**Product**
A robotic lawn mower for private gardens. It works alone inside a buried boundary wire and returns to its dock to charge.

**Why**
Owners of larger lawns want short grass without weekly work. They complain most about the strip left uncut along walls and beds, and about machines that bump into garden furniture.

**Mowing**
- Lawns up to 1,500 m², running day and night
- Cutting width 220 mm; height 30 to 60 mm, set by hand without tools, in steps of 5 mm or finer
- On one side, at most 50 mm uncut between the body's flank and the cut
- Slopes up to 35%
- At least 1.2 hours per charge

**Size and supply**
- At most 720 × 490 × 260 mm and 13.5 kg; one person carries it
- 18 V battery system

**Existing dock**
- Two sprung contacts on the mower's right, 81 mm apart, 148 mm above the lawn and 208 mm from its centre line
- 21 V, 3 A

**Safety and abuse**
- EN 50636-2-107: manual stop, lift sensing, blades out of reach of feet
- Slows before it reaches people, pets and furniture, and notices contact with anything it misses
- Controls survive a rough user: 5 N m on anything turned, 200 N on anything pressed
- A drive wheel held fast takes 7 N m without damage

**Environment**
- Outdoors all season: sun, wet grass, fertiliser, grit
- IPX4

**Making**
- 20,000 a year
- The maker builds garden machines and has its own plastics shop
- Its tools have no unscrewing or collapsing cores
- Assembly is by hand, with no shimming or adjusting

---

**What the lawn asks for**

I start with the slope. At the 13.5 kg limit the mower weighs 132 N. A 35% slope is 19.3°, so gravity pulls back with 44 N, and I allow 12 N for rolling on grass. On two wheels of 100 mm radius that is 56 × 0.1 / 2 = 2.8 N m each. Area sets the speed. At 35 rpm the wheels give 0.37 m/s, and with a 220 mm cut that sweeps 290 m² an hour, or 350 m² in 1.2 hours. If a full cycle with charging takes three hours, the mower sweeps about 2,800 m² a day, nearly twice the lawn. I settle on 35 rpm.

Two driven rear wheels steer by their difference in speed, and two casters carry the nose. Steered front wheels would need another actuator and could not turn on the spot.

**The uncut strip**

A disc on the centre line of a body 440 wide would leave about 110 mm uncut on each side. I shift the spindle 69 mm to the right. The blade tips then reach 179 mm from the centre line and the flank stands at 223, which leaves 44 mm. The left side pays with 176 mm, so the mower must follow edges with its right side.

The disc carries three small swinging blades. Each weighs about 3.5 g and runs at 2,500 rpm with its centre of mass 93 mm out, so it pulls on its pivot with 0.0035 × 262² × 0.093 = 22 N. It folds back when it meets a stone. A rigid bar would put the whole blow into the spindle. The 80 W motor gives 80 / 262 = 0.3 N m directly, without a gear.

The blades now run close to the right hem, where a foot could reach them. A shield rises and falls with the disc, and its rim ends 6 mm below the blades at every height. Grass enters through 19 slots in front, each under 8 mm wide. On the right a grille with 8 mm gaps lies under the blades, with its bars along the direction of travel so that grass can stand up between them.

**Thirty millimetres by hand**

I could raise the whole chassis on its wheels, but then the dock contacts would move. Instead the blade motor sits in a cup that slides in a well of the chassis. Three lugs on the cup ride on three helical ramps in a ring. Three ramps share one turn, so each has less than 120°. I use 90° of ring for the 30 mm. A dial straight on the ring would have only 15° between 5 mm steps, so an 18-tooth pinion drives the ring's 54 teeth. The dial then turns 270°, with 45° between its seven clicks.

The ramps have a lead of 120 mm a turn. The unit weighs about 14 N, an estimate, so it turns the ring with 14 × 0.12 / 2π = 0.27 N m, or 0.09 N m at the dial before friction. A sprung ball in the dial's notches is to hold that. At 34 mm from the axis, on 35° flanks, it needs 0.09 / (0.034 × tan 35°) = 3.8 N from its spring, whose free length must be set to give it. A folded rubber bellows seals the moving cup to the chassis.

Grit may jam the ring, and a rough hand then puts 5 N m through the gears, or 278 N on the pinion's teeth. They bend at 278 / (8 × 2 × 0.31) = 56 MPa, more than damp nylon bears, so the pinion is sintered stainless steel. The ring's acetal teeth see 278 / (8 × 2 × 0.41) = 42 MPa. Acetal yields at about 60, but their rim is thin. The pinion also pushes the gear cover sideways, with up to 200 N on one of its three bosses. These stand 9.4 mm tall. At 6 mm across they would bend at 200 × 9.4 / 20.7 = 91 MPa, too much for PP-GF30, so I make them 10 mm, which leaves 19 MPa.

**A wheel that hangs outside its gearbox**

Each wheel has a 20 W brushless motor and a 100:1 planetary gearbox, rated together at 3.5 N m and 7 N m peak. The wheel's middle is 71 mm outside the gearbox face. The full weight on one wheel would bend the gearbox shaft with 132 × 0.071 = 9.4 N m, so the wheel gets its own axle in a 6902 and a 6001 bearing. The outer one then carries 132 × 45.5 / 15.5 = 390 N, well within its static rating of about 2,400 N. The axle floats on the gearbox's keyed shaft, and a rubber band under a clamp steadies the gearbox without forcing its alignment.

At 7 N m, axle flats working directly in a plastic hub would press with about 36 MPa, which the hub would not hold for years. A sintered stainless insert takes the flats and passes the torque on through an 18 mm hexagon at about 10 MPa. The wheel nut clamps metal only.

**Dry chassis, loose shell**

One body that is both sealed and sensitive to contact is hard to build. I make a rigid sealed chassis of tub and lid, and float a shell over it on four rubber posts. A magnet under the hood moves over three Hall sensors when the shell is pushed, so no bumper switches are needed. Two ultrasonic sensors look ahead from pods on the hood, 195 mm above the lawn.

The stop key sits at the rear of the console and swings on a knuckle along its whole front edge, so it trips wherever it is hit. Its magnets work sensors through the closed deck. They clear a latch that shuts off all three motors without the processor. Each caster drops 8 mm when the nose is lifted, and a magnet in its stem shows this through a blind dome in the tub. Both casters down stop the blade in hardware. One alone does not, since on a rigid chassis one caster hangs over every hollow; the processor judges that case.

**Materials and tools**

At 20,000 a year the large pieces are injection moulded. The tub is PP-GF30, which takes up hardly any water and resists fertiliser. The shell, lid, console and dial are ASA, which stands the sun, and loaded brackets are PA6-GF30. Threads in plastic are formed by screws or lie in brass inserts, so no core has to unscrew. Moulded bores need draft and bearings do not tolerate it, so the axle housings are moulded small and reamed in line. Axles are turned, blades stamped and ground, caster stems headed.

**Leads, assembly, service**

The 18 V, 4 Ah pack lies behind the axle, above a screwed hatch. The main board lies over the gearmotors, a front board carries the wire coils and lift switches, and a display board hangs under the console. Shell leads end in three M12 plugs at the tub's front wall, reached from below. The blade motor's lead has a loop for its travel, and the display lead is long enough for the lid to stand beside the tub.

Drives are built aside, with the axle pressed into its bearings before the gearmotor is fitted. They go in through the tub's sides. Height gear, cup, bellows, shield and disc follow, then casters and boards. The lid closes over a sponge cord with 15 screws, and dial, wheels, shell and battery come last. For service the shell unsnaps from its posts, once its three plugs are undone. The carrying grip is on the tub, because the shell would come off in the hand.

**Check against the brief**

- Size: met, 643 × 440 × 230 mm within 720 × 490 × 260. Mass: met, 12.0 kg estimated with wiring, against 13.5.
- Cut width and height: met, 220 mm and 30 to 60 mm in 5 mm steps. Uncut strip: met, 44 mm of the 50 allowed, on the right only.
- Lawn area: enough on paper, 2,800 m² a day for 1,500; overlap of the paths is to be tested.
- Slope: torque met, 2.8 against 3.5 N m straight up; one wheel pushing alone needs 5.6, within the 7 N m peak. Grip on wet grass to be tested.
- Run time: 72 Wh / 55 W = 1.3 h. The mean draw is an estimate, so to be tested.
- Supply and dock: met, 18 V pack and contacts at the given places, 81 mm apart, 148 mm above the lawn and 208 mm from the centre line. Their plug is rated 4 A for the dock's 3 A.
- Held wheel, 7 N m: met. The gearbox takes 8 N m, and the key presses on the axle with no more than 70 MPa, where its stainless steel yields at about 240.
- 200 N on the stop key or the keypad: the key's hinge sees 3 MPa; the key's top and the panel under the keypad are to be tested.
- 5 N m on the dial: the end stops see 132 N, to be tested. If grit jams the ring, the same twist puts 278 N on the pinion's teeth. The steel pinion, at 56 MPa, and the gear cover's 10 mm bosses, at 19, hold that on paper: sintered stainless yields above 100 MPa and PP-GF30 breaks at about 80. Both are to be tested with the ring blocked, and so are the ring's teeth and the hexagon in the dial.
- IPX4, a season outdoors, EN 50636-2-107 and contact sensing: to be tested.
- Slowing before people, pets and furniture: missed. The level beams may pass over low toys, which leaves those to the contact sensing. They would miss a pet lying down or a small child's hand as well, so before release the sensors in the pods must be made to look lower; the angle has to be found by test, since tall grass in view gives false echoes. A hand may stay hidden among those, so the test must include a dummy one lying in the grass. The model still has the level sensors.
- Making: met, with no unscrewing or collapsing cores and no shims or adjusting. Volume: 20,000 a year is not shown yet; the moulding cycles and the hours of hand assembly have to be worked out.

One more weak spot remains. At the lowest cut the grille is 18 mm above the lawn. A hump that pushes at its edge cocks the cup in its well, and the grille then lifts the mower instead of riding up. I estimate 65 N there, and made the grille 6 mm deep for it. Runs over humps at the lowest cut must still show that its bars hold and that the mower does not stay hung up. If it does, the well must guide the cup over a greater length.

design.py (build123d, millimetres) builds the pieces and their assembly, and ends with product, the parts list, where each made piece names the folder of its shop programs. Its other words: bodies: what moves as one, the first standing still; joins: how the copies of a body hold; joints: a tree, each at 0 in the pose drawn; stops: copies that meet at the end of a range; couples: gears, screws, belts and cables; followers: pushed along until they touch; rolls: how it runs on the floor; springs: their two ends; cables: drawn only; order: each copy with the way it comes from, and how far; show: about six seconds of the product at work; along: threaded on before the wire is fixed; slings: cloth or cord fast to two bodies; yearly: how many are made in a year; spec: the ratings, loads, sizes and flows of such a product; drives: what moves each axis; tools: tool points with their payload. Part 1 of 4:

FILE: design.py
"""Robotic lawn mower with an offset blade disc and two ultrasonic pods. x runs forward from the drive axle, y to its left."""

import functools
import math
from itertools import accumulate

from build123d import *


# ---------------------------------------------------------------- main sizes
WALL, SHELL_WALL, CASE_WALL = 3, 3.6, 4  # of small mouldings, of hood and skirt, of tub and lid
CASE_INSIDE_R, CASE_OUTSIDE_R = CASE_WALL / 2, 1.5 * CASE_WALL  # where walls of tub and lid meet
INSIDE_R, SHELL_INSIDE_R = 1.2, SHELL_WALL / 2  # where walls of the small mouldings meet, and those of the skirt
DRAFT = 0.02  # per mm of depth: upright walls lean a little over 1 degree
FINE_DRAFT = 0.01  # on ribs, bosses and guides
ROOT_R = 0.6  # at roots where a larger radius would sink on a face that shows, or has no room
SHUT_DRAFT = 0.055  # a little over 3 degrees, at edges from which the halves of a mould shut on each other
AXLE_Z = 100  # also the wheel's radius over its teeth
DIAL = (177, 0)
MODULE, PINION_TEETH, RING_TEETH = 2, 18, 54
SPINDLE_BEARING = -74  # direction from the dial to the blade spindle
CENTRES = MODULE * (PINION_TEETH + RING_TEETH) / 2
SPINDLE = (DIAL[0] + CENTRES * math.cos(math.radians(SPINDLE_BEARING)), DIAL[1] + CENTRES * math.sin(math.radians(SPINDLE_BEARING)))

# Thread-forming screws for plastics, 3.9 and 2.9 mm
PILOT, CLEAR, BOSS = 3.1, 4.4, 8
SMALL_PILOT, SMALL_CLEAR, SMALL_BOSS = 2.3, 3.3, 6

# ---------------------------------------------------------------- shell
SKIRT_Z, TAIL_Z = 41, 148  # lower edges
HEM = [(-200, SKIRT_Z), (372, SKIRT_Z), (470, 46), (530, 54), (600, 54)]  # rises toward the nose (x, z)
LAP_GAP = 1  # between the hood and the skirt under it
CROWN = [(-140, 213), (-100, 217), (-40, 219), (40, 218), (130, 216), (210, 215), (285, 208), (330, 201), (382, 188), (430, 171), (470, 153), (530, 120)]
CROWN_DROP = 11  # at 260 from the centre line
# Stations round the shell: shoulder (x, y), knee (x, y, z), waist (x, y, z), ledge (x, y, z), foot (x, y)
TAIL = ((-104, 0), (-111, 0, 211), (-122, 0, 176), (-119.5, 0, 155), (-122, 0))
NOSE = ((496, 0), (506, 0, 116), (509, 0, 96), (520, 0, 86), (523, 0))
RIGHT = [
    ((-102, -36), (-109, -38, 211), (-120, -41, 176), (-117.5, -40.5, 155), (-120, -41)),
    ((-91, -69), (-97, -74, 211), (-108, -82, 177), (-106, -81, 155), (-108, -83)),
    ((-65, -95), (-69, -102, 212), (-76, -115, 182), (-78, -117, 150), (-80, -120)),
    ((-25, -105), (-26, -113, 212), (-28, -130, 189), (-38, -150, 130), (-39, -153)),
    ((30, -105), (28, -113, 212), (24, -131, 190), (6, -190, 110), (5, -193)),
    ((80, -106), (73, -115, 209), (66, -132, 187), (50, -213, 107), (50, -216)),
    ((108, -115), (100, -135, 195), (94, -147, 165), (88, -215, 107), (88, -218)),
    ((136, -131), (128, -171, 171), (124, -177, 137), (122, -215, 107), (122, -218)),
    ((172, -149), (162, -184, 167), (160, -189, 132), (160, -215, 107), (160, -218)),
    ((212, -157), (207, -185, 165), (205, -190, 128), (205, -215, 106), (205, -218)),
    ((262, -157), (260, -185, 163), (260, -190, 125), (260, -215, 105), (260, -218)),
    ((315, -155), (315, -185, 160), (315, -190, 123), (318, -215, 105), (318, -218)),
    ((365, -149), (367, -179, 153), (367, -183, 121), (376, -212, 104), (376, -215)),
    ((408, -137), (412, -163, 146), (413, -166, 115), (431, -187, 102), (432, -190)),
    ((448, -116), (458, -133, 129), (460, -136, 104), (474, -148, 96), (476, -150)),
    ((476, -88), (487, -97, 119), (490, -99, 98), (500, -105, 91), (502, -106)),
    ((493, -48), (502, -53, 117), (505, -54, 96), (514, -57, 88), (517, -58)),
]
LEFT = [
    ((-102, 36), (-109, 38, 211), (-120, 41, 176), (-117.5, 40.5, 155), (-120, 41)),
    ((-91, 69), (-97, 74, 211), (-108, 82, 177), (-106, 81, 155), (-108, 83)),
    ((-65, 95), (-69, 102, 212), (-76, 115, 182), (-78, 117, 150), (-80, 120)),
    ((-25, 105), (-26, 113, 212), (-28, 130, 189), (-38, 142, 130), (-39, 145)),
    ((30, 105), (28, 113, 212), (24, 131, 190), (10, 170, 105), (9, 173)),
    ((80, 106), (75, 115, 209), (68, 134, 184), (55, 202, 80), (55, 205)),
    ((113, 119), (108, 139, 190), (100, 170, 135), (94, 214, 66), (94, 216)),
    ((150, 137), (148, 180, 162), (136, 208, 84), (132, 215, 60), (132, 217)),
    ((185, 153), (182, 196, 153), (174, 215, 70), (174, 215, 58), (174, 217)),
    ((220, 158), (222, 200, 150), (222, 216, 69), (222, 215, 58), (222, 217)),
    ((270, 157), (270, 199, 148), (270, 215, 70), (270, 215, 59), (270, 217)),
    ((320, 154), (321, 196, 146), (322, 208, 84), (323, 212, 70), (323, 214)),
    ((372, 148), (375, 186, 140), (378, 195, 98), (381, 203, 84), (382, 205)),
    ((415, 134), (425, 165, 131), (429, 171, 99), (434, 179, 85), (435, 181)),
    ((451, 113), (465, 132, 123), (469, 136, 98), (475, 143, 84), (477, 145)),
    ((477, 86), (489, 95, 119), (492, 97, 97), (499, 100, 84), (501, 101)),
    ((493, 48), (502, 53, 117), (505, 54, 96), (513, 56, 84), (515, 57)),
]
STATIONS = [TAIL, *RIGHT, NOSE, *LEFT[::-1]]
SHOULDER_R = 6  # the hood's blend is one radius all round
# The hood's lower edge on each side, and the skirt's upper edge under it (x, z)
RIGHT_SEAM = [(-160, 209), (55, 209), (75, 203), (92, 192), (125, 164), (150, 163), (176, 159), (310, 155), (395, 142), (408, 141), (461, 122), (474, 103), (560, 97)]
LEFT_SEAM = [(-160, 209), (55, 209), (75, 203), (102, 185), (146, 152), (158, 135), (166, 82), (174, 75), (283, 75), (296, 83), (314, 116), (330, 123), (420, 115),
             (474, 103), (560, 97)]
SKIRT_TOP = [(-160, 211), (62, 211), (100, 200), (135, 173), (310, 167), (410, 150), (462, 132), (490, 113), (560, 110)]
OPENING = [(-58, -66, 38), (258, -66, 30), (258, 80, 42), (128, 80, 25), (106, 66, 25), (-58, 66, 38)]  # round the console
OPENING_R, OPENING_LIP_Z = 73, 202  # the lobe round the cover
STRIP = [(250, -70, 2), (487, -51, 6), (487, 51, 6), (250, 70, 2)]  # raised centre of the hood
FENDER_Z, FENDER_R, FENDER_Y = 105, 123, 117
FENDER_PLAN = [(-72, 108, 1), (135, 108, 1), (135, 191, 1), (36, 191, 12), (20, 202, 12), (-73, 202, 8), (-106, 172, 8), (-106, 134, 8), (-95, 122, 6)]
FENDER_HEEL = [(-72, 108), (-118, 136), (-140, 100), (-94, 72)]  # behind the rear edge of the fender's side wall
WING = [(60, 30), (141, 30), (141, 100), (117, 152), (72, 135), (60, 120)]  # covers the front of the right wheel (x, z)
WING_Y, WING_X, LEFT_WING_X = 204, 67, 104
# Tabs of the skirt that are screwed to the hood: the screw (x, y, z) and the direction of the wall
SHELL_TABS = [(-76, -64, 197, 225), (-76, 64, 197, 135), (170, -166, 166, 265), (170, 160, 166, 110), (296, -166, 164, 272), (296, 164, 164, 88),
              (438, -116, 133, 310), (441, 120, 133, 48), (483, 0, 108, 0)]
LEAD_TAB = 6  # the tab that carries the charging lead
POSTS = [(0, -87), (0, 87), (285, -100), (285, 82)]  # rubber posts under the hood
POST_TOP, BALL_DROP, BALL_D, POST_NECK, POST_PITCH, POST_FOOT, POST_COLLAR = 190, 11, 8, 5.4, 32, 2.8, 2.3
HOOD_RIBS = [(298, 70), (335, 52), (368, 50), (450, 80)]  # x and half their length
LEAD_NOTCH = 5  # in the foremost rib; it grips each sensor's lead
SHELL_MAGNET, SHELL_MAGNET_SIZE = (398, 0, 166), (15, 5)
BUMP_SENSOR_R = 10  # three sensors round the magnet's axis, where its field is steepest: 3 mm of travel any way parts them by 3 mT or more
HOOD_LIP, HOOD_LIP_X = (0.9, 5), (128, 395)  # stands out along the right seam: depth, height
SILL_Y, SILL_Z = 222.6, (58, 65)  # runs on from the edge guard to the right wheel

# Sensor pods (the left one; the right one is its mirror image)
POD_PLAN = [(316, 76, 12), (345, 76, 10), (358, 65.5, 10), (427, 61, 4), (420, 96, 40), (407, 126, 4), (316, 126, 14)]
POD_POCKET = [(307, 73, 16), (343, 73, 12), (357, 63, 12), (429.5, 59, 6), (422, 97, 40), (408.5, 128, 5), (307, 128, 18)]
POD_FLOOR, POD_SLOPE, POD_WALL, POD_PAD = (307, 0, 198), 15, 2.4, 5.4
POD_WAIST, POD_TOP, POD_MOUTH, POD_FACE = 202, 211, 407, 399
POD_GROOVES = (364, 373, 382, 391)  # of even depth
POD_SCREWS = [(338, 100), (383, 80), (383, 115)]
POD_LEAD, POD_LEAD_HOLE = (357, 99), 17  # passes the lead's plug
POD_SPINE, POD_RIM = (330, 361, 93, 108), 0.8  # raised on the back; the rim round the mouth stands out as far
SONAR_Y, SONAR_Z, SONAR_D, SLEEVE_D = 99, 195, 16, 19

# Edge guard: its outer line from the flank to the nose
GUARD_LINE = [(368, -223), (400, -214), (440, -190), (480, -152), (504, -112), (517, -62), (522, -16)]
GUARD_X, GUARD_CORNER, GUARD_TOP, GUARD_BAND, GUARD_RIBS = 208, (237, 64), 90, 82, 12
GUARD_FLUTE, GUARD_BEVEL = 8.5, 2
GUARD_SCREWS = [(262, -209.5), (350, -203), (441, -161), (493, -61)]

# Charging contacts
CONTACT_X, CONTACT_Z = (200, 281), 150
DOCK_Y, DOCK_Z, DOCK_LEAN = -188, 124, 1  # the flat on the skirt that takes the carrier
CARRIER = [(177, 136, 11), (244, 136, 8), (260, 125, 8), (304, 125, 11), (304, 161, 9), (177, 161, 11)]  # (x, z, r)
CARRIER_DEPTH, BUMP_DEPTH = 10, 20
CARRIER_SCREWS = [(228, 145), (253, 145)]
CARRIER_LEAD, CARRIER_LEAD_HOLE = (281, 140), 16  # passes the lead's plug
STRIP_LENGTH, STRIP_WIDTH, STRIP_THICK, STRIP_LEG = 26, 5, 0.6, 14

# ---------------------------------------------------------------- chassis
TUB_Y, FRONT_X, FRONT_Y = 104, 417, 137
TUB = [(-93, -TUB_Y, 45), (100, -TUB_Y, 25), (140, -153, 30), (262, -153, 40), (310, -FRONT_Y, 40), (FRONT_X, -FRONT_Y, 15), (FRONT_X, FRONT_Y, 15), (362, FRONT_Y, 20),
       (329, TUB_Y, 20), (-93, TUB_Y, 45)]
RIM_Z, REAR_FLOOR, FRONT_FLOOR, RAMP = 142, 55, 85, (42, 70)
SEAL_CORD, SEAL_LINE, SEAL_DEPTH = 4, 1.5, 2.7  # the groove's middle lies SEAL_LINE outside the wall
LID_SCREWS = [(-104, -55, 0), (-52, -115, 90), (62, -115, 90), (168, -164, 90), (245, -164, 90), (350, -148, 90), (428, -95, 180), (428, 0, 180),
              (428, 95, 180), (338, 128, 315), (250, 115, 270), (160, 115, 270), (62, 115, 270), (-52, 115, 270), (-104, 55, 0)]  # x, y, direction of the wall
FLOOR_RIBS = [((112, -114), (112, 101)), ((200, 26.5), (200, 101)), ((290, -140), (290, 101)), ((345, -134), (345, 115)), ((112.5, 27), (414, 27)),
              ((290.5, -27), (414, -27))]
COMBS = [((80, y), (335, y)) for y in (60, 78, 96)] + [((326, y), (405, y)) for y in (-54, -36, -18, 0, 18, 36)]
GRIP_X, GRIP_Y, GRIP_DEPTH = -118, 48, 20  # the carrying grip under the tail
LID_Z, DECK_Z = 160, 203
BAY = (-78, -28, -62, 62)
BAY_TOP, BAY_LEAD, BAY_HOLE = 128, (-57, 52.5), (22, 11)  # the hole passes the plug for the main board
HATCH_SCREWS = [(x, y) for x in (-70, -46) for y in (-73, 73)]
HATCH_TOP, HATCH_GASKET, HATCH_RIBS = REAR_FLOOR - 3.2, 5, 7
BATTERY, BATTERY_Y = (46, 104, 70), -7
BATTERY_SOCKET = (-7, 7, BATTERY[1] / 2 - 6, BATTERY[1] / 2, -62, -54)  # in the pack's end, from its top
MAIN_BOARD, MAIN_Z, BOARD_THICK = (-42, 88, -85, 85), 140, 1.6
MAIN_SCREWS = [(-37, -54), (-37, 54), (82, -69), (82, 69)]
FRONT_BOARD, FRONT_Z = (372, 408, -128, 128), 146
FRONT_SCREWS = [(378, -104), (400, -27), (378, 104)]
POD_CABLE, CHARGE_CABLE = 2.4, 2
BATTERY_WIRES = [(-3.1, 2.4, "red"), (-0.2, 2.4, "black"), (2.2, 1.2, "yellow")]  # place across the lead and diameter: plus and minus of 1.3 mm2, thermistor
# M12 sockets in the front wall for the shell's leads: right pod, left pod, charging strips
LEAD_SOCKETS, LEAD_Z, LEAD_HOLE = (-52, 52, -78), 110, 16.2
LEAD_SOCKET_TAIL, LEAD_PLUG_END = 12, 45  # from the wall's outer face
VENT, VENT_HOLE = (-24, 69), 8  # over the buzzer; it also evens out the pressure

# ---------------------------------------------------------------- console
ISLAND = [(-52, -58, 30), (250, -58, 20), (250, 72, 36), (131, 72, 20), (109, 58, 20), (-52, 58, 30)]
ISLAND_R = 65
CONSOLE = [(-49, -55, 26), (123, -55, 13), (123, 55, 13), (-49, 55, 26)]
CONSOLE_Z, CONSOLE_WALL, GASKET_GAP = 215, 2.5, 1.3
WINDOW_Z, WINDOW_THICK, CONSOLE_GASKET = CONSOLE_Z - 1, 1.5, 2
CONSOLE_SCREWS = [(x, y) for x in (33, 112) for y in (-45, 45)]
CONSOLE_RIB, CONSOLE_DAM = 24, (1.2, 2.5)
CONSOLE_FRAME, BEZEL = (2, 0.8), 1.5  # raised round the panel (width, height) and round the window
WINDOW = (71, 101, -33, 33)
KEYPAD, KEYPAD_KEYS = (15, 66, -47, 47), [(x, y) for x in (44, 58) for y in (-27, -9, 9, 27)]
KEYPAD_TAIL = (55, -38.5)
APERTURE = (37, 112, -41, 41)  # in the deck, under the console
DISPLAY_BOARD, DISPLAY_Z = (-38, 114, -36, 36), 195.6
DISPLAY_SCREWS = [(42, -30), (42, 30), (107.5, 0), (-32, 0)]  # three in the console, the last in the deck
STOP_COMPARATOR, DECK_RELIEF = (-18, 25), 1.2  # the display board's tallest part under the deck, which is hollowed over it
KEY = [(-42, -49.6, 19), (9, -49.6, 7), (9, 49.6, 7), (-42, 49.6, 19)]
KEY_TOP, KEY_RIM = 229, 207.5
KEY_HINGE, KNUCKLE_D, KNUCKLE_Y, KEY_CRADLES = (17, 210), 4.6, 42, (7, 21, 35, 43.6)
KEY_SWING = math.degrees(math.asin((KEY_RIM - DECK_Z) / (KEY_HINGE[0] - KEY[0][0])))
KEY_SPRINGS, KEY_MAGNETS = [(-17, -28), (-17, 28)], [(-32, -13), (-32, 13)]
KEY_MAGNET = (8, 5)  # south pole down: 25 mT at its sensor with the key up, 39 at half the stroke, 66 pressed
DIAL_R, DIAL_TOP, DIAL_RIBS, DIAL_TURN, DIAL_CLICKS = 44, 228, 7, 135, 7
DIAL_SEAT, DETENT_R, DETENT_BEARING, DETENT_Z, DETENT_FLOOR = 209, 34, 90, 207.5, 190
DIAL_LUG, LID_LUG = 6, 16  # the stops' widths in degrees
# Radius and width of the O-rings' glands: one seals the dial in the lid, the other seals the dial's bore and grips its cap
DIAL_GLAND, CAP_GLAND = (8.65, 2.8), (7.6, 2.6)
GLAND_LEAD, GLAND_ANGLE, GLAND_EDGE = 1.2, 18, 0.3  # lead-in over each gland (ISO 3601-2): length, angle, radius of its edges
DIAL_HUB_R = 10  # bears on the lid outside the lead-in
CAP_R, CAP_RECESS = 18, 0.7  # the cap is hollow over the vestige of the dial's gate
CAP_RELIEF = (0.9, 1)  # in the scale ring's bore, for the vestige of the cap's gate: width, height
DETENT_BALL, DETENT_DEPTH, DETENT_RAMP = 6, 1.5, 35
COVER_R, COVER_TOP = 62, 218
COVER_SCREWS = [(40, 215), (40, 357), (40, 286)]  # radius and direction from the spindle
RAIN_PINS, RAIN_RING, TERMINAL_LENGTH = [(231, 10), (240, 10)], 10.4, 11

# ---------------------------------------------------------------- wheels and their drives
WHEEL_Y, WHEEL_WIDTH, WHEEL_FACE_R, DRUM_R, TREAD_R = 148, 48, 81.5, 85.8, 93
TEETH, SPOKES, SPOKE_ANGLE = 24, 5, 28
HUB_Z, HUB_FLOOR, CAP_BORE, CAP_D = 12, 32, 38, 42  # from the wheel's inner face
HUB_R, INSERT_HEX, INSERT_FLANGE = 13.5, 18, (24, 2.5)  # the steel insert that drives the wheel
HOOK_R, HOOK_WIDTH, HOOK_BARB, HOOK_LENGTH = 17.3, 5, 0.8, WHEEL_WIDTH - HUB_FLOOR + 3.2  # of the cap
PAD_Y, PAD_BORE = 111, 58  # where the axle housing seats on the tub
HOUSING_SCREWS = [(x, z) for x in (-33, 33) for z in (-24, 24)]
GEARBOX_Y, GEARBOX_D, GEARBOX_LENGTH, MOTOR_LENGTH, GEARBOX_CIRCLE, GEAR_RATIO = 101, 42, 50, 42, 46, 100
MOTOR_Y, TIE_CIRCLE = GEARBOX_Y - GEARBOX_LENGTH, 36
GEARBOX_PILOT, GEARBOX_SHAFT, GEARBOX_END = (30, 2.5), 12, 119
GEARBOX_BAND, SADDLE_D = (41.1, 45.1, 16), 45  # a rubber band between gearbox and clamp lets the housing alone align the drive
AXLE_D, AXLE_FLATS, AXLE_FOOT, AXLE_END, COLLAR_D = 11.9, 9, 104, 193, 20
GEARBOX_KEY = (4, 14, 7.5)  # DIN 6885 key 4 x 4 x 14: width, length, and its top from the axis
AXLE_BORE, AXLE_BORE_END, KEY_SLOT_END, KEY_SLOT_FLOOR = 12.1, GEARBOX_END + 0.5, GEARBOX_END - 0.5, 5.3  # floats on the gearbox's shaft
AXLE_DRILL = (11.8, 0.6)  # before the reamer: diameter, and how far it goes on
BEARINGS = ((123, 15, 7), (138, 12, 8))  # 6902 and 6001: inner face, bore, width
BEARING_SEAT, JOURNAL_FIT = 27.95, 0.01  # reamed, a press fit on their 28; m5 on the axle
SLEEVE_Y, SLEEVE_OUTSIDE, SLEEVE_BORE, SLEEVE_LEAD = BEARINGS[1][0] + BEARINGS[1][2], 17, 12, (1.5, 0.55)
SLEEVE_LENGTH = WHEEL_Y + HUB_Z - SLEEVE_Y
SEAL_Y, SEAL_SEAT, SEAL_WIDTH = SLEEVE_Y + 1, 30, 7  # radial lip seal 17 x 30 x 7
AXLE_SHOULDER = WHEEL_Y + HUB_FLOOR - 1  # short of the washer, so that the nut clamps insert, sleeve and bearing
AXLE_THREAD, THREAD_RELIEF = AXLE_SHOULDER + 2.5, 6.2
CLAMP_Y, CLAMP_X, CLAMP_Z = 80, 31, 104

# ---------------------------------------------------------------- casters
CASTER_X, CASTER_Y, CASTER_TRAIL, CASTER_R, CASTER_WIDTH, CASTER_DROP = 402, 122, 20, 35, 24, 8
BUSH_SEAT, ROLLER_SEAT = 11.95, 9.95  # reamed; the bushes' flanges are shut in by the fork and the clip
STEM_D, STEM_FOOT, STEM_TOP, FORK_TOP, FORK_GAP, FORK_WIDTH, PIN_D = 10, 72, 141, 86, 27, 34, 8
ROLLER_HUB = FORK_GAP / 2 - 1.4
CASTER_FLOOR, CASTER_CORNER, CASTER_TOP, CASTER_PILOT, CASTER_ROOF = 90, (368, 88), 124, 19, 2.4
CASTER_SCREWS = [(-7, 25), (7, 25)]  # from the stem, toward the centre line
LIFT_MAGNET = (6, 5)  # south pole up: 80 mT at its switch on the ground, 8 with the stem dropped; the switch lets go between 30 and 16

# ---------------------------------------------------------------- cutting unit
CUT_HEIGHT, CUT_TRAVEL, CUT_WIDTH = 45, 15, 220  # 30 to 60 mm
RAMP_LEAD = 360 * CUT_TRAVEL / (DIAL_TURN * PINION_TEETH / RING_TEETH)
DOME_R, DOME_Z, WELL_R, WELL_TOP = 68, 106, 38.05, 172
GEAR_Z, GEAR_WIDTH, SHAFT_HEX, SHAFT_TOP = 111, 8, 8, 206
LUGS, LUG_R = (80, 200, 320), 2
CUP_FLOOR, CUP_TOP, LUG_Z = CUT_HEIGHT + 22, CUT_HEIGHT + 112, CUT_HEIGHT + 100
GEAR_COVER_SCREWS, GEAR_COVER_BOSS = [(62, a) for a in (60, 152, 286)], 10  # the bosses take the pinion's thrust when the ring is jammed
BELLOWS_SCREWS = [(63.5, 41 + 45 * k) for k in range(8)]
BELLOWS_WALL, BELLOWS_BEAD, BELLOWS_FOLDS, BELLOWS_MOUTH = 1, 0.4, 7, 55.5
MOTOR_CIRCLE, SHIELD_R = 44, 119
SHIELD_PARTING, SHIELD_HEM = CUT_HEIGHT + 3, CUT_HEIGHT - 6
FINGER_GAP, SHIELD_SLOTS = 8, range(-30, 79, 6)  # no opening toward the blades is wider; grass comes in by the slots in front
GRILLE_SCREWS, GRILLE_BARS, GRILLE_TIES, GRILLE_DEPTH = [(SHIELD_R + 1.5, a) for a in (225, 270, 315)], 5, (-35, 35), 6
MOTOR_RINGS, MOTOR_CORD, MOTOR_GLAND = (26, 54), 1.5, 1.15  # O-rings inside and outside the motor's screws
BLADE_LENGTH, BLADE_WIDTH, BLADE_THICK, BLADE_EYE, BLADES = 35, 18, 0.9, 9, 3
PIVOT_R = CUT_WIDTH / 2 - (BLADE_LENGTH - BLADE_EYE)
HUB_CIRCLE, HUB_D, HUB_FOOT, HUB_TOP, DISC_R = 28, 38, CUT_HEIGHT + 5, CUT_HEIGHT + 16.5, 95
DISC_Z, SHIELD_Z, BELLOWS_GAP = CUT_HEIGHT + 1.4, CUT_HEIGHT + 17, 1.6
BLADE_HOLE, BLADE_BEVEL, BLADE_WASHER, BLADE_SHANK = 6.8, 20, 0.8, 7
KEYWAY = (2, 5)  # DIN 6885 key 2 x 2
SHAFT_TAP, SHAFT_DRILL = 9, 13

# ---------------------------------------------------------------- springs (outside, wire, fitted length), pad and sockets
KEY_SPRING, DETENT_SPRING = (11, 0.8, KEY_TOP - 2.5 - DECK_Z), (5.8, 0.8, 15.6)
SPRING_SEAT = KEY_SPRING[0] - 2 * KEY_SPRING[1] - 0.6
BATTERY_PAD = (36, 90, 9)
BOARD_CORNER, BOARD_HOLE = 3, 3.2
# JST VH, XH and PH headers: ways, pitch, depth, height, pins behind the mouth
SOCKETS = {"Power socket": (3, 3.96, 15, 9, 13.4), "Wheel socket": (8, 2.5, 11.5, 6, 9.2), "Blade socket": (8, 3.96, 15, 9, 13.4),
           "Signal socket": (10, 2, 7.6, 5, 6.25), "Front socket": (12, 2, 7.6, 5, 6.25), "Sensor socket": (4, 2, 7.6, 5, 6.25)}
# reference: kind, the middle of its mouth (x, y), the direction of its mouth
MAIN_PLUGS = {"J1": ("Power socket", (MAIN_BOARD[0], 38), 180), "J2": ("Power socket", (30, MAIN_BOARD[2]), 270), "J3": ("Wheel socket", (MAIN_BOARD[1], -52), 0),
              "J4": ("Wheel socket", (MAIN_BOARD[1], 52), 0), "J5": ("Blade socket", (MAIN_BOARD[1], -16), 0), "J6": ("Front socket", (MAIN_BOARD[1], 22), 0),
              "J7": ("Signal socket", (-22, 0), 180)}
FRONT_PLUGS = {"J1": ("Front socket", (FRONT_BOARD[0], 20), 180), "J2": ("Sensor socket", (FRONT_BOARD[0], -70), 180),
               "J3": ("Sensor socket", (FRONT_BOARD[0], 70), 180)}
DISPLAY_PLUGS = {"J1": ("Signal socket", (-10, 0), 180), "J2": ("Sensor socket", (DISPLAY_BOARD[1], 20), 0)}  # on its underside
KEYPAD_SOCKET = (KEYPAD_TAIL[0], -24)  # on the display board's underside too


# ---------------------------------------------------------------- shapes that many pieces use
def polar(r, angle, about=(0, 0)):
    return about[0] + r * math.cos(math.radians(angle)), about[1] + r * math.sin(math.radians(angle))


def oblong(x0, x1, y0, y1, r):
    return [(x0, y0, r), (x1, y0, r), (x1, y1, r), (x0, y1, r)]


def outline(corners, z=0, grow=0):
    """A closed wire through corners (x, y, radius), counter-clockwise, moved outward by grow."""
    turns = []
    for before, corner, after in zip(corners[-1:] + corners[:-1], corners, corners[1:] + corners[:1]):
        p = Vector(corner[0], corner[1], z)
        a, b = (p - Vector(*before[:2], z)).normalized(), (Vector(*after[:2], z) - p).normalized()
        mitre = Vector(a.Y + b.Y, -a.X - b.X) / (1 + a.dot(b))
        p, side = p + mitre * grow, math.copysign(1, a.cross(b).Z)
        r = max(corner[2] + side * grow, 0.3) if len(corner) > 2 and corner[2] else 0
        run = r * abs(a.cross(b).Z) / (1 + a.dot(b))
        turns.append((p - a * run, p - (mitre - mitre.normalized()) * (side * r), p + b * run, r))
    edges = []
    for (start, middle, end, r), following in zip(turns, turns[1:] + turns[:1]):
        edges += [Edge.make_three_point_arc(start, middle, end)] if r else []
        edges.append(Edge.make_line(end, following[0]))
    return Wire(edges)


def drafted(corners, *levels):
    """A solid on that outline through levels (z, grow)."""
    return Solid.make_loft([outline(corners, z, grow) for z, grow in levels], ruled=True)


def turned(profile, at=(0, 0), angle=360):
    """The profile (radius, z) revolved about an upright axis."""
    face = Face(Wire.make_polygon([(r, 0, z) for r, z in profile]))
    return Solid.revolve(face, angle, Axis.Z).translate((at[0], at[1], 0))


def peg(at, d, tip, root, draft=FINE_DRAFT):
    """A boss or core pin, d across at z = tip and wider toward z = root."""
    return turned([(0, tip), (d / 2, tip), (d / 2 + draft * abs(root - tip), root), (0, root)], at)


def pin(at, d, z0, z1):
    return peg(at, d, z0, z1, 0)


def cored(at, d, mouth, tip):
    """A moulded hole, d across at its middle and wider toward its mouth."""
    return peg(at, d - FINE_DRAFT * abs(mouth - tip), tip, mouth)


def rib(a, b, thick, tip, root, draft=FINE_DRAFT):
    """A straight rib from a to b, thick at z = tip and thicker toward z = root."""
    side = (Vector(*b[:2]) - Vector(*a[:2])).normalized().cross(Vector(0, 0, 1)) * (thick / 2)
    corners = [(p[0] + s * side.X, p[1] + s * side.Y) for p, s in ((a, 1), (b, 1), (b, -1), (a, -1))]
    return drafted(corners, (tip, 0), (root, draft * abs(root - tip)))


def across(profile, y0, y1):
    """The side profile (x, z) drawn out from y0 to y1."""
    return Solid.extrude(Face(Wire.make_polygon([(x, y0, z) for x, z in profile])), (0, y1 - y0, 0))


def brick(x0, x1, y0, y1, z0, z1):
    return Solid.make_box(x1 - x0, y1 - y0, z1 - z0, Plane((x0, y0, z0)))


def other_side(shape):
    return shape.mirror(Plane.XZ)


def cut(*shapes):
    add(list(shapes), mode=Mode.SUBTRACT)


def level_edges(shape, *heights):
    return [edge for edge in shape.edges() if any(all(abs((edge @ t).Z - z) < 0.01 for t in (0, 0.3, 1)) for z in heights)]


def rounded(solid, radius, *heights):
    """The solid with its edges at those heights rounded."""
    return solid.fillet(radius, level_edges(solid, *heights))


def inner_edges(builder, z):
    """The edges round all that stands on, or passes through, the level faces at that height."""
    return [edge for face in builder.faces().filter_by(Plane.XY) if abs(face.center().Z - z) < 0.01 for wire in face.inner_wires() for edge in wire.edges()]


def beside(edge, a, b, reach):
    """Whether the edge keeps within that reach of the line from a to b, in plan."""
    line = Edge.make_line(a, b)
    return all(line.distance_to((p.X, p.Y, 0)) < reach for p in (edge @ 0, edge @ 1))


def gland(size, mouth, at=(0, 0)):
    """The room for an O-ring in a bore, with the lead-in at its mouth."""
    r, width = size
    throat, lip = mouth - GLAND_LEAD, r + GLAND_LEAD * math.tan(math.radians(GLAND_ANGLE))
    room = turned([(0, throat - width), (r, throat - width), (r, throat), (lip, mouth), (lip + 1, mouth), (lip + 1, mouth + 1), (0, mouth + 1)])
    return room.fillet(GLAND_EDGE, [edge for edge in level_edges(room, throat, mouth) if edge.is_closed and edge.radius < lip + 0.5]).translate((*at, 0))


def gland_middle(size, mouth):
    return mouth - GLAND_LEAD - size[1] / 2


# ---------------------------------------------------------------- the shell's outer forms; each takes a depth under its skin
def crown_z(x, y):
    (x0, z0), (x1, z1) = next(pair for pair in zip(CROWN, CROWN[1:]) if x <= pair[1][0])
    return z0 + (z1 - z0) * (x - x0) / (x1 - x0) - CROWN_DROP * (y / 260) ** 2


def under_crown(depth):
    """All that lies under the hood's top."""
    slopes = [(b[1] - a[1]) / (b[0] - a[0]) for a, b in zip(CROWN[:1] + CROWN, CROWN[1:] + CROWN[-1:])]
    sections = []
    for y, drop in ((-260, CROWN_DROP), (0, 0), (260, CROWN_DROP)):
        top = [Vector(x, y, z - drop - depth * math.hypot(1, slope)) for (x, z), slope in zip(CROWN, slopes)]
        foot = [top[-1], Vector(top[-1].X, y, 0), Vector(top[0].X, y, 0), top[0]]
        sections.append(Wire([Edge.make_spline(top, parameters=[x for x, _ in CROWN]), *(Edge.make_line(a, b) for a, b in zip(foot, foot[1:]))]))
    return Solid.make_loft(sections)


def sunk(rings, depth):
    """Rings, listed from the bottom up, moved inward square to the bands between them."""
    moved = []
    for k, ring in enumerate(rings):
        near, row = rings[max(k - 1, 0):k + 2], []
        for i, p in enumerate(ring):
            along = (ring[(i + 1) % len(ring)] - p).normalized() + (p - ring[i - 1]).normalized()
            normals = [along.cross(upper[i] - lower[i]).normalized() for lower, upper in zip(near, near[1:])]
            row.append(p - (normals[0] + normals[-1]) * (depth / (1 + normals[0].dot(normals[-1]))))
        moved.append(row)
    return moved


def banded(rings, bottom):
    """A solid of ruled bands through the rings, level at its bottom and closed well above the hood."""
    rings = [[Vector(p.X, p.Y, bottom) for p in rings[0]], *rings[1:], [Vector(p.X, p.Y, 260) for p in rings[-1]]]
    knees, count = [Vector(*s[1][:2]) for s in STATIONS], len(STATIONS)
    steps = [(b - a).length for a, b in zip(knees, knees[1:] + knees[:1])]
    loops = []
    for ring in rings:
        curve = Edge.make_spline(ring, periodic=True, parameters=[0, *accumulate(steps)]).geom_adaptor()
        ways = [Vector(curve.DN(at, 1)) for at in (0, *accumulate(steps))]
        loops.append([Edge.make_spline([ring[(i + k) % count] for k in range(3)], [ways[i], ways[i + 2]],
                                       parameters=[0, *accumulate(steps[i:i + 2])], scale=False) for i in range(0, count, 2)])
    bands = [Face.make_surface_from_curves(a, b) for lower, upper in zip(loops, loops[1:]) for a, b in zip(lower, upper)]
    return Solid(Shell([Face(Wire(loops[0])), *bands, Face(Wire(loops[-1]))])).fix()


def hood_rings():
    waist, knee = [Vector(s[2]) for s in STATIONS], [Vector(s[1]) for s in STATIONS]
    shoulder = [Vector(*s[0], crown_z(*s[0])) for s in STATIONS]
    return [waist, knee, [t + (t - k).normalized() * 9 for t, k in zip(shoulder, knee)]]


def under_line(line, lift=0, y0=-300, y1=300):
    return across([(line[0][0], -20), (line[-1][0], -20), *((x, z + lift) for x, z in line[::-1])], y0, y1)


def under_seam(lift=0):
    """All that lies under the hood's outer edge."""
    return under_line(RIGHT_SEAM, lift, -300, 0) + under_line(LEFT_SEAM, lift, 0, 300) - drafted(oblong(-92, 130, -97, 97, 50), (180, 0), (230, 0))


def pod_floor(depth=0):
    """All that lies under the sloping floor on which the pods stand."""
    return Pos(POD_FLOOR) * Rot(0, POD_SLOPE, 0) * brick(-200, 300, -300, 300, -200, -depth)


@functools.cache
def hood_form(depth):
    rings = sunk(hood_rings(), depth)
    lip = OPENING_LIP_Z + (-2 if depth == 0 else 0.2 if depth < SHELL_WALL else 0)
    with BuildPart() as form:
        add(banded([rings[0], *rings], 20 - depth))
        add(under_crown(depth), mode=Mode.INTERSECT)
        top = max(form.faces(), key=lambda f: f.area * (f.center().Z > 150 and f.normal_at().Z > 0.9))
        fillet(top.edges(), SHOULDER_R - depth)
        if depth == 0:
            add(drafted(STRIP, (130, 0), (230, 0)) & under_crown(-0.8))
        # collar round the cover
        add(turned([(0, 195), (96 - depth * 1.3, 195), (94 - depth * 1.3, 203), (83 - depth * 0.5, 220 - depth), (0, 220 - depth)], SPINDLE))
        # opening, with a wide chamfer and a lip
        cut(drafted(OPENING, (lip, depth - 0.2), (208 - depth * 0.5, depth), (219 - depth * 0.5, 13 + depth), (232, 15 + depth)))
        cut(turned([(0, lip), (OPENING_R + depth - 0.4, lip), (OPENING_R + depth, 215), (OPENING_R + depth + 4, 221), (0, 221)], SPINDLE))
        pocket = drafted(POD_POCKET, (150, depth - 0.8), (215, depth + 0.8)) - pod_floor(depth)
        cut(pocket, other_side(pocket))
    return form.part


def fender_form(depth):
    """The left fender: an arch about the axle, with an inner cone and a side wall."""
    r, y = FENDER_R - depth, FENDER_Y + depth * 0.8
    sections = []
    for at, radius in ((y - 1.5, r - 60), (y + 0.5 - depth * 0.2, r - 7), (134 + depth * 0.2, r), (WING_Y, r - 1)):
        x, rise = polar(radius, math.degrees(math.atan(SHUT_DRAFT)))
        a, b = Vector(-x, at, FENDER_Z + rise), Vector(x, at, FENDER_Z + rise)
        legs = [b, b + Vector(SHUT_DRAFT, 0, -1) * 100, a + Vector(-SHUT_DRAFT, 0, -1) * 100, a]
        sections.append(Wire([Edge.make_three_point_arc(a, (0, at, FENDER_Z + radius), b), *(Edge.make_line(p, q) for p, q in zip(legs, legs[1:]))]))
    return Solid.make_loft(sections, ruled=True)


def fender_heel(grow=0):
    return drafted(FENDER_HEEL, (TAIL_Z - 10, grow - 10 * SHUT_DRAFT), (TAIL_Z + 90, grow + 90 * SHUT_DRAFT))


def skirt_rings(depth):
    """Foot, ledge, waist, knee and shoulder."""
    upper = sunk(hood_rings(), SHELL_WALL + LAP_GAP)
    return sunk([[Vector(*s[4], SKIRT_Z - 10) for s in STATIONS], [Vector(s[3]) for s in STATIONS], *upper], depth)


@functools.cache
def skirt_form(depth):
    return banded(skirt_rings(depth), SKIRT_Z - 10 - depth)


def blended_skirt(depth, ring, start):
    """The skirt's form with the crease along that ring rounded; the blend begins at x = start, inside the wheel arches."""
    ahead, crease = brick(start, 600, -300, 300, 0, 300), skirt_rings(depth)[ring]
    front = (skirt_form(depth) & ahead).solid()
    edges = [edge for edge in front.edges() if all(any((end - p).length < 0.01 for p in crease) for end in (edge @ 0, edge @ 1))]
    return front.fillet(SHELL_INSIDE_R, edges) + (skirt_form(depth) - ahead)


def pod_floor_z(x):
    return POD_FLOOR[2] - (x - POD_FLOOR[0]) * math.tan(math.radians(POD_SLOPE))


def both_sides(points):
    return [(x, s * y) for s in (-1, 1) for x, y in points]


def lead_notch(y):
    x = HOOD_RIBS[-1][0]
    return x, y, crown_z(x, 0) - 16 + LEAD_NOTCH / 2


def make_hood():
    """The white top of the floating shell, with the bosses for skirt, posts and pods."""
    bosses = [peg((x, y), BOSS, z, 230) - peg((x, y), PILOT - 0.02 * (231 - z) + 0.1, 231, z - 1) for x, y, z, _ in SHELL_TABS]
    # brass inserts M5 for the ball studs, and the seat of the collision magnet
    bosses += [peg(at, 11, POST_TOP, 230) - pin(at, 6, POST_TOP - 1, POST_TOP + 8) - peg(at, 4.6, 231, POST_TOP) for at in POSTS]
    (*at, z), (d, height) = SHELL_MAGNET, SHELL_MAGNET_SIZE
    bosses.append(peg(at, d + 4, z, 200) - pin(at, d + 0.2, z - 1, z + height) - peg(at, d - 1.6, 201, z))
    bosses += [peg(at, 9, pod_floor_z(at[0]) - POD_PAD, 205) for at in both_sides(POD_SCREWS)]
    # stiffening ribs under the bonnet
    ribs = [rib((x, -reach), (x, reach), 1.6, crown_z(x, 0) - 16, 225) for x, reach in HOOD_RIBS]
    notches = [rib((x - 3, y), (x + 3, y), POD_CABLE, z + LEAD_NOTCH / 2, z - LEAD_NOTCH) for x, y, z in map(lead_notch, LEAD_SOCKETS[:2])]
    bosses += [*ribs[:-1], ribs[-1].cut(*notches)]
    (proud, height), (start, end) = HOOD_LIP, HOOD_LIP_X
    rings = sunk(hood_rings(), -proud)
    with BuildPart() as hood:
        add(hood_form(0))
        add(banded([rings[0], *rings], 21) & under_line(RIGHT_SEAM, height, -300, -150) & drafted(oblong(start, end, -290, -140, 0), (130, 3), (175, -3)))
        cut(under_seam())
        cut(hood_form(SHELL_WALL).cut(*bosses))
        cut(*(pin(at, SMALL_CLEAR, 160, 205) for at in both_sides(POD_SCREWS)), *(peg(at, POD_LEAD_HOLE, 175, 205) for at in both_sides([POD_LEAD])))
    return hood.part


def dock_place():
    """The carrier's frame: x forward, y up the skirt's flat, z out of it."""
    return Pos(0, DOCK_Y, DOCK_Z) * Rot(90 - DOCK_LEAN, 0, 0) * Pos(0, -DOCK_Z, 0)


def skirt_bulges(depth):
    """The wing over the right wheel, the sill under it, and the cradle and flat for the charging contacts."""
    side = [(p.X, p.Y) for p in (v.center() for v in outline(WING, 0, -depth).order_edges().vertices())]
    side.sort(key=lambda p: math.atan2(p[1] - 90, p[0] - 100))
    wing = across(side, -230, -156) & drafted(oblong(40, 160, -214.4, -150, 0), (100 - depth * 3, 0.1 - depth), (160, -1.1 - depth))
    lean = math.tan(math.radians(DOCK_LEAN))
    flat = drafted(oblong(171, 310, DOCK_Y, -150, 5 + depth / 2), (DOCK_Z - 14 - depth, (14 + depth) * lean - depth), (153 - depth, -(29 - depth) * lean - depth))
    rear = drafted(oblong(170, 242, -200, -149, 8), (108 - depth, 1 - depth), (135.4 - depth, -depth))
    front = drafted(oblong(228, 312, -207, -148, 8), (103 - depth, 1 - depth), (124.4 - depth, -depth))
    (edge, top), slope = SILL_Z, SILL_Z[1] - SILL_Z[0]
    sill = drafted(oblong(40, GUARD_X - 0.6, -SILL_Y, -196, 0), (SKIRT_Z - 9 - depth, 0.4 - depth), (edge - 0.4 * depth, -depth), (top - 0.4 * depth, -slope - depth))
    if depth == SHELL_WALL:
        flat, rear, front = (rounded(block, SHELL_INSIDE_R, block.bounding_box().max.Z) for block in (flat, rear, front))
        sill = rounded(sill, SHELL_INSIDE_R, edge - 0.4 * depth)
    return [wing, flat, rear, front, sill]


@functools.cache
def guard_points():
    line = Edge.make_spline([(x, y, 0) for x, y in GUARD_LINE], [(1, 0, 0), (0.08, 1, 0)])
    return [(line.position_at(i / GUARD_RIBS), line.tangent_at(i / GUARD_RIBS)) for i in range(GUARD_RIBS + 1)]


def guard_edge(depth, rear=GUARD_X, past=0):
    """The guard's outer line in plan, moved inward."""
    points = [p + Vector(-t.Y, t.X) * depth for p, t in guard_points()]
    points[-1] += guard_points()[-1][1] * past
    return [(rear, GUARD_LINE[0][1] + depth), *((p.X, p.Y) for p in points)]


def guard_window(lift=0):
    """Where the guard takes the place of the skirt's wall."""
    return drafted(guard_edge(-8, 244, 0.4) + guard_edge(26, 244, 0.4)[::-1], (20, 0.8), (GUARD_TOP + lift, 0))


def behind_wing(lap=0):
    """The wing's rear edge leans about its middle."""
    return across([(-60, 0), *((WING_X + lap + (z - 85) * SHUT_DRAFT, z) for z in (0, 160)), (-60, 160)], -300, -195)


def skirt_tabs():
    """Flanges at the upper edge, each with a cup that takes a boss of the hood, and the guard's bosses."""
    tabs = [Pos(x, y) * Rot(0, 0, way) * drafted([(0, -5.5), (40, -11), (40, 11), (0, 5.5)], (90, -0.6), (220, 0.6)) - under_line(SKIRT_TOP, -WALL)
            + peg((x, y), 13, z - WALL, 220)
            - peg((x, y), BOSS + 0.6, z, 221) - pin((x, y), CLEAR, z - 5, z + 1) for x, y, z, way in SHELL_TABS]
    return tabs + [peg(at, BOSS, GUARD_TOP, 135) - peg(at, PILOT - 0.8, 136, GUARD_TOP - 1) for at in GUARD_SCREWS]


def dock_holes():
    holes = [pin(at, SMALL_CLEAR, -6, 0.5) for at in CARRIER_SCREWS] + [pin(CARRIER_LEAD, CARRIER_LEAD_HOLE, -6, 0.5)]
    return [dock_place() * hole for hole in holes]


def make_skirt():
    """The dark lower shell. That fenders"""
    fender = (fender_form(0) & drafted(FENDER_PLAN, (SKIRT_Z - 5, 2), (240, -1.5))) - fender_heel()
    arch = fender_form(SHELL_WALL)
    arch = arch.fillet(SHELL_INSIDE_R, [arch.edges().filter_by(GeomType.CIRCLE).sort_by(Axis.Y)[1]])
    with BuildPart() as skirt:
        add(blended_skirt(0, 2, LEFT_WING_X + 6) & under_line(SKIRT_TOP))
        add([fender, other_side(fender)])
        add(skirt_bulges(0))
        cut(guard_window())
        cut(blended_skirt(SHELL_WALL, 1, 20).fuse(*skirt_bulges(SHELL_WALL)).cut(*skirt_tabs()))
        cut(arch, other_side(arch))
        cut(under_line(HEM), brick(-200, 0, -300, 300, 0, TAIL_Z))
        cut(behind_wing(), across([(-60, 0), (LEFT_WING_X - 1, 0), (LEFT_WING_X + 1, 160), (-60, 160)], 195, 300))
        cut(*dock_holes())
    return skirt.part

def guard_ribs(depth):
    """The guard's wall in plan, moved inward: fins, with a hollow flute ahead of each."""
    flute = ((0, 0.3, 0), (0.1, 0.3, 0), (0.36, GUARD_FLUTE, 7)) if depth == 0 else ((0, 0.3 + depth, 0), (0.31, GUARD_FLUTE + depth + 0.3, 7 + depth))
    line = []
    for (p, t), (q, _) in zip(guard_points(), guard_points()[1:]):
        line += [(*tuple(p + (q - p) * along + Vector(-t.Y, t.X) * sunken)[:2], r) for along, sunken, r in flute]
    end, way = guard_points()[-1]
    return [*line, tuple(end + Vector(-way.Y, way.X) * (0.3 + depth))[:2]]


def guard_band(inner, *levels, **ends):
    """A solid between the guard's line, moved inward as the levels (z, depth) say, and that line at the depth inner."""
    return Solid.make_loft([outline(guard_edge(depth, **ends) + guard_edge(inner, **ends)[::-1], z) for z, depth in levels], ruled=True)


def make_guard():
    """The ribbed edge guard on the right flank, where the blades come nearest to the shell."""
    under, corner_x, corner_z = GUARD_TOP - WALL, *GUARD_CORNER
    with BuildPart() as guard:
        # chamfered band, with a flange that lies under the skirt's bosses
        add(guard_band(29, (GUARD_BAND, 0), (GUARD_BAND + 1.5, 0.05), (GUARD_TOP, 6.5)))
        # smooth flank and fluted wall
        flank = GUARD_LINE[0][1] + 0.3
        add(drafted([(GUARD_X, flank), *guard_ribs(0), *guard_edge(16)[::-1]], (SKIRT_Z, -0.45), (GUARD_BAND, 0)))
        room = drafted([(GUARD_X - 5, flank + 3.3), *guard_ribs(3.3), *guard_edge(40, GUARD_X - 5, 5)[::-1]], (SKIRT_Z - 1, 0.45), (under, 0))
        cut(room & guard_band(45, (SKIRT_Z - 2, 2), (GUARD_BAND, 2), (under + 1, 8), rear=GUARD_X - 6, past=6))
        # its rear end is slanted and bevelled, and clears the skirt
        slant = [(GUARD_X - 11, corner_z - 10), (corner_x + 5.5, GUARD_TOP + 5), (GUARD_X - 11, GUARD_TOP + 5)]
        face = -GUARD_LINE[0][1]
        cut(brick(200, 245.5, -218.6, -180, 60, 100), Plane.XZ * drafted(slant, (200, 0), (face - GUARD_BEVEL, 0), (face + 0.2, GUARD_BEVEL - 0.3)))
        cut(under_line(HEM[1:]), *(pin(at, CLEAR, GUARD_TOP - 4, GUARD_TOP + 1) for at in GUARD_SCREWS))
    return guard.part


def pod_form(depth):
    """The left pod: a ridge that rises out of a sloping foot, wider on its inner side toward the mouth."""
    foot = [(316, 76, 12), (345, 76, 10), (358, 65.5, 10), (POD_MOUTH + 30, 60.4, 2), (POD_MOUTH + 30, 126, 2), (316, 126, 14)]
    waist = [(318, 79, 11), (346, 79, 10), (360, 70, 10), (POD_MOUTH + 29, 67, 2), (POD_MOUTH + 29, 123, 2), (318, 123, 13)]
    ridge = [(327, 87, 6), (348, 87, 10), (362, 78, 10), (POD_MOUTH + 28, 77, 2), (POD_MOUTH + 28, 114, 2), (327, 114, 7)]
    levels = ((foot, 160 - depth, 0.5), (foot, 180, 0), (waist, POD_WAIST - depth / 3, 0), (ridge, POD_TOP - depth, 0))
    return Solid.make_loft([outline(corners, z, grow - depth * (0.6 if corners is ridge else 1)) for corners, z, grow in levels], ruled=True)


def pod_mouth():
    """The horn in front of the transducer, and the open tray before it, which a slide forms."""
    horn = [(66.4, 179.5, 2), (121.5, 179.5, 2), (119.6, 201, 4), (112, 208.4, 4), (79, 208.4, 4), (71.8, 201, 4)]
    tray = [(65.8, 150), (140, 150), (140, 215), (78, 215), (71.2, 201), (65.8, 179.5)]
    funnel = rounded(drafted(horn, (POD_FACE, -0.2), (POD_MOUTH, 0)), INSIDE_R, POD_FACE)
    return (Plane.YZ * funnel + (Plane.YZ * drafted(tray, (POD_MOUTH, 0), (POD_MOUTH + 50, 0.7)) - pod_floor(-POD_WALL))
            + Plane.YZ * pin((SONAR_Y, SONAR_Z), SLEEVE_D, POD_FACE - 5, POD_FACE))


def pod_room():
    """Behind the transducer's wall, and under the horn."""
    back, front = POD_FACE - POD_WALL - 0.3, POD_MOUTH - POD_WALL
    room = across([(300, 150), (front + 0.3, 150), (front, 177), (back + 0.4, 177), (back, 215), (300, 215)], 50, 140)
    return room.fillet(INSIDE_R, [room.edges().filter_by(Axis.Y).sort_by(Axis.X)[-2]])


@functools.cache
def make_pod_left():
    with BuildPart() as pod:
        rim = pod_form(-POD_RIM) & drafted(oblong(POD_MOUTH - 7, POD_MOUTH + 40, 72, 122, 0), (200, 0.4), (215, 0))
        add(pod_form(0).fuse(rim) & drafted(POD_PLAN, (150, 1), (215, -0.4)))
        add(drafted(oblong(*POD_SPINE, 3), (POD_TOP, 0), (POD_TOP + POD_RIM, -0.6)))
        # the mouth: square to the beam, with a cheek that slopes down on the inner side
        cut(across([(POD_MOUTH - 2, POD_TOP + 1), (430, pod_floor_z(430) + 1.5), (440, 160), (440, POD_TOP + 1)], 50, 140), pod_mouth())
        # grooves across the back, either side of the ridge
        skin = pod_form(-1) - pod_form(0.8)
        for x in POD_GROOVES:
            cut(*(skin & rib((x, a), (x, b), 1.8, 184, 213, 0.02) for a, b in ((55, 88), (111, 135))))
        bosses = [peg(at, SMALL_BOSS - 0.4, 170, 215) - cored(at, SMALL_PILOT, pod_floor_z(at[0]) - 2, pod_floor_z(at[0]) + 10) for at in POD_SCREWS]
        room = (pod_form(POD_WALL) & pod_room()).solid()
        front = max(room.faces(), key=lambda face: face.area * face.normal_at().X)
        creases = [edge for edge in level_edges(room, POD_WAIST - POD_WALL / 3, POD_TOP - POD_WALL) if edge not in front.edges()]
        cut(room.fillet(INSIDE_R, front.edges() + creases).cut(*bosses), pod_floor())
    return pod.part


def make_pod_right():
    with BuildPart() as pod:
        add(make_pod_left())
        mirror(about=Plane.XZ, mode=Mode.REPLACE)
    return pod.part


def make_charging_strip():
    """Its face lies on z = 0 and its legs point down."""
    with BuildPart() as strip:
        with BuildSketch(Plane.XZ):
            with Locations((0, -STRIP_LEG)):
                RectangleRounded(STRIP_LENGTH, 2 * STRIP_LEG, 3 * STRIP_THICK)
                RectangleRounded(STRIP_LENGTH - 2 * STRIP_THICK, 2 * (STRIP_LEG - STRIP_THICK), 2 * STRIP_THICK, mode=Mode.SUBTRACT)
            with Locations((0, -2 * STRIP_LEG)):
                Rectangle(2 * STRIP_LENGTH, 2 * STRIP_LEG, mode=Mode.SUBTRACT)
        extrude(amount=STRIP_WIDTH / 2, both=True)
    return strip.part


def strip_places():
    return [Pos(x, CONTACT_Z - 2.5, BUMP_DEPTH + STRIP_THICK) for x in CONTACT_X]


def make_contact_carrier():
    """Lies on z = 0; x and y are the mower's x and z."""
    bumps = [oblong(x - 19, x + 19, CONTACT_Z - 9.6, CONTACT_Z + 9.6, 9.5) for x in CONTACT_X]
    with BuildPart() as carrier:
        add(drafted(CARRIER, (0, 0), (CARRIER_DEPTH - 0.8, -0.2), (CARRIER_DEPTH, -1)))
        add([drafted(b, (CARRIER_DEPTH, -0.2), (BUMP_DEPTH - 3, -0.7), (BUMP_DEPTH, -3)) for b in bumps])
        hollows = [rounded(drafted(b, (3, -2.3), (BUMP_DEPTH - 2, -2.75)), 2.5, BUMP_DEPTH - 2) for b in bumps]
        room = rounded(drafted(CARRIER, (-1, -2), (CARRIER_DEPTH - 2, -2.3)), INSIDE_R, CARRIER_DEPTH - 2).fuse(*hollows)
        cut(room.cut(*(peg(at, SMALL_BOSS, 0, CARRIER_DEPTH) - pin(at, SMALL_PILOT, -1, CARRIER_DEPTH) for at in CARRIER_SCREWS)))
        cut(*(place * make_charging_strip() for place in strip_places()))  # moulded in
    return carrier.part


def make_shell_post():
    """Stands on z = 0; the hood's ball stud snaps into its top."""
    ball = POST_TOP - BALL_DROP - LID_Z
    with BuildPart() as post:
        with BuildSketch():
            SlotOverall(POST_PITCH + 16, 19)
            with GridLocations(POST_PITCH, 0, 2, 1):
                Circle(BOSS / 2 + 0.1, mode=Mode.SUBTRACT)
        extrude(amount=POST_FOOT)
        add(turned([(0, POST_FOOT), (8.2, POST_FOOT), (7.4, 10), (7, ball + 5), (0, ball + 5)]))
        cut(peg((0, 0), 8, ball - 7, -1, 0.05), turned([(0, ball), (POST_NECK / 2, ball), (POST_NECK / 2, ball + 3.4), (4.5, ball + 5), (0, ball + 5)]))
        with Locations((0, 0, ball)):
            Sphere(BALL_D / 2, mode=Mode.SUBTRACT)
    return post.part


# ---------------------------------------------------------------- lid and console
def about_spindle(places):
    return [polar(r, angle, SPINDLE) for r, angle in places]


def lid_ears(z0, z1):
    return [Pos(x, y) * Rot(0, 0, way) * drafted([(-5, -5, 4.9), (9, -7.5, 0), (9, 7.5, 0), (-5, 5, 4.9)], (z0, 0), (z1, 0)) for x, y, way in LID_SCREWS]


def post_screws():
    return [(x + s * POST_PITCH / 2, y) for x, y in POSTS for s in (-1, 1)]


def dial_stop(centre, width, radii, z_tip, z_root):
    """A stop lug just inside the dial's rim, width degrees wide."""
    lean = FINE_DRAFT * abs(z_root - z_tip)
    corners = [polar(radii[k], centre + side * width / 2) for k, side in ((0, -1), (1, -1), (1, 1), (0, 1))]
    return drafted(corners, (z_tip, -0.04), (z_root, lean - 0.04))


def knuckle(d, reach):
    """About the stop key's hinge."""
    return Pos(KEY_HINGE[0], 0, KEY_HINGE[1]) * Rot(90, 0, 0) * pin((0, 0), d, -reach, reach)
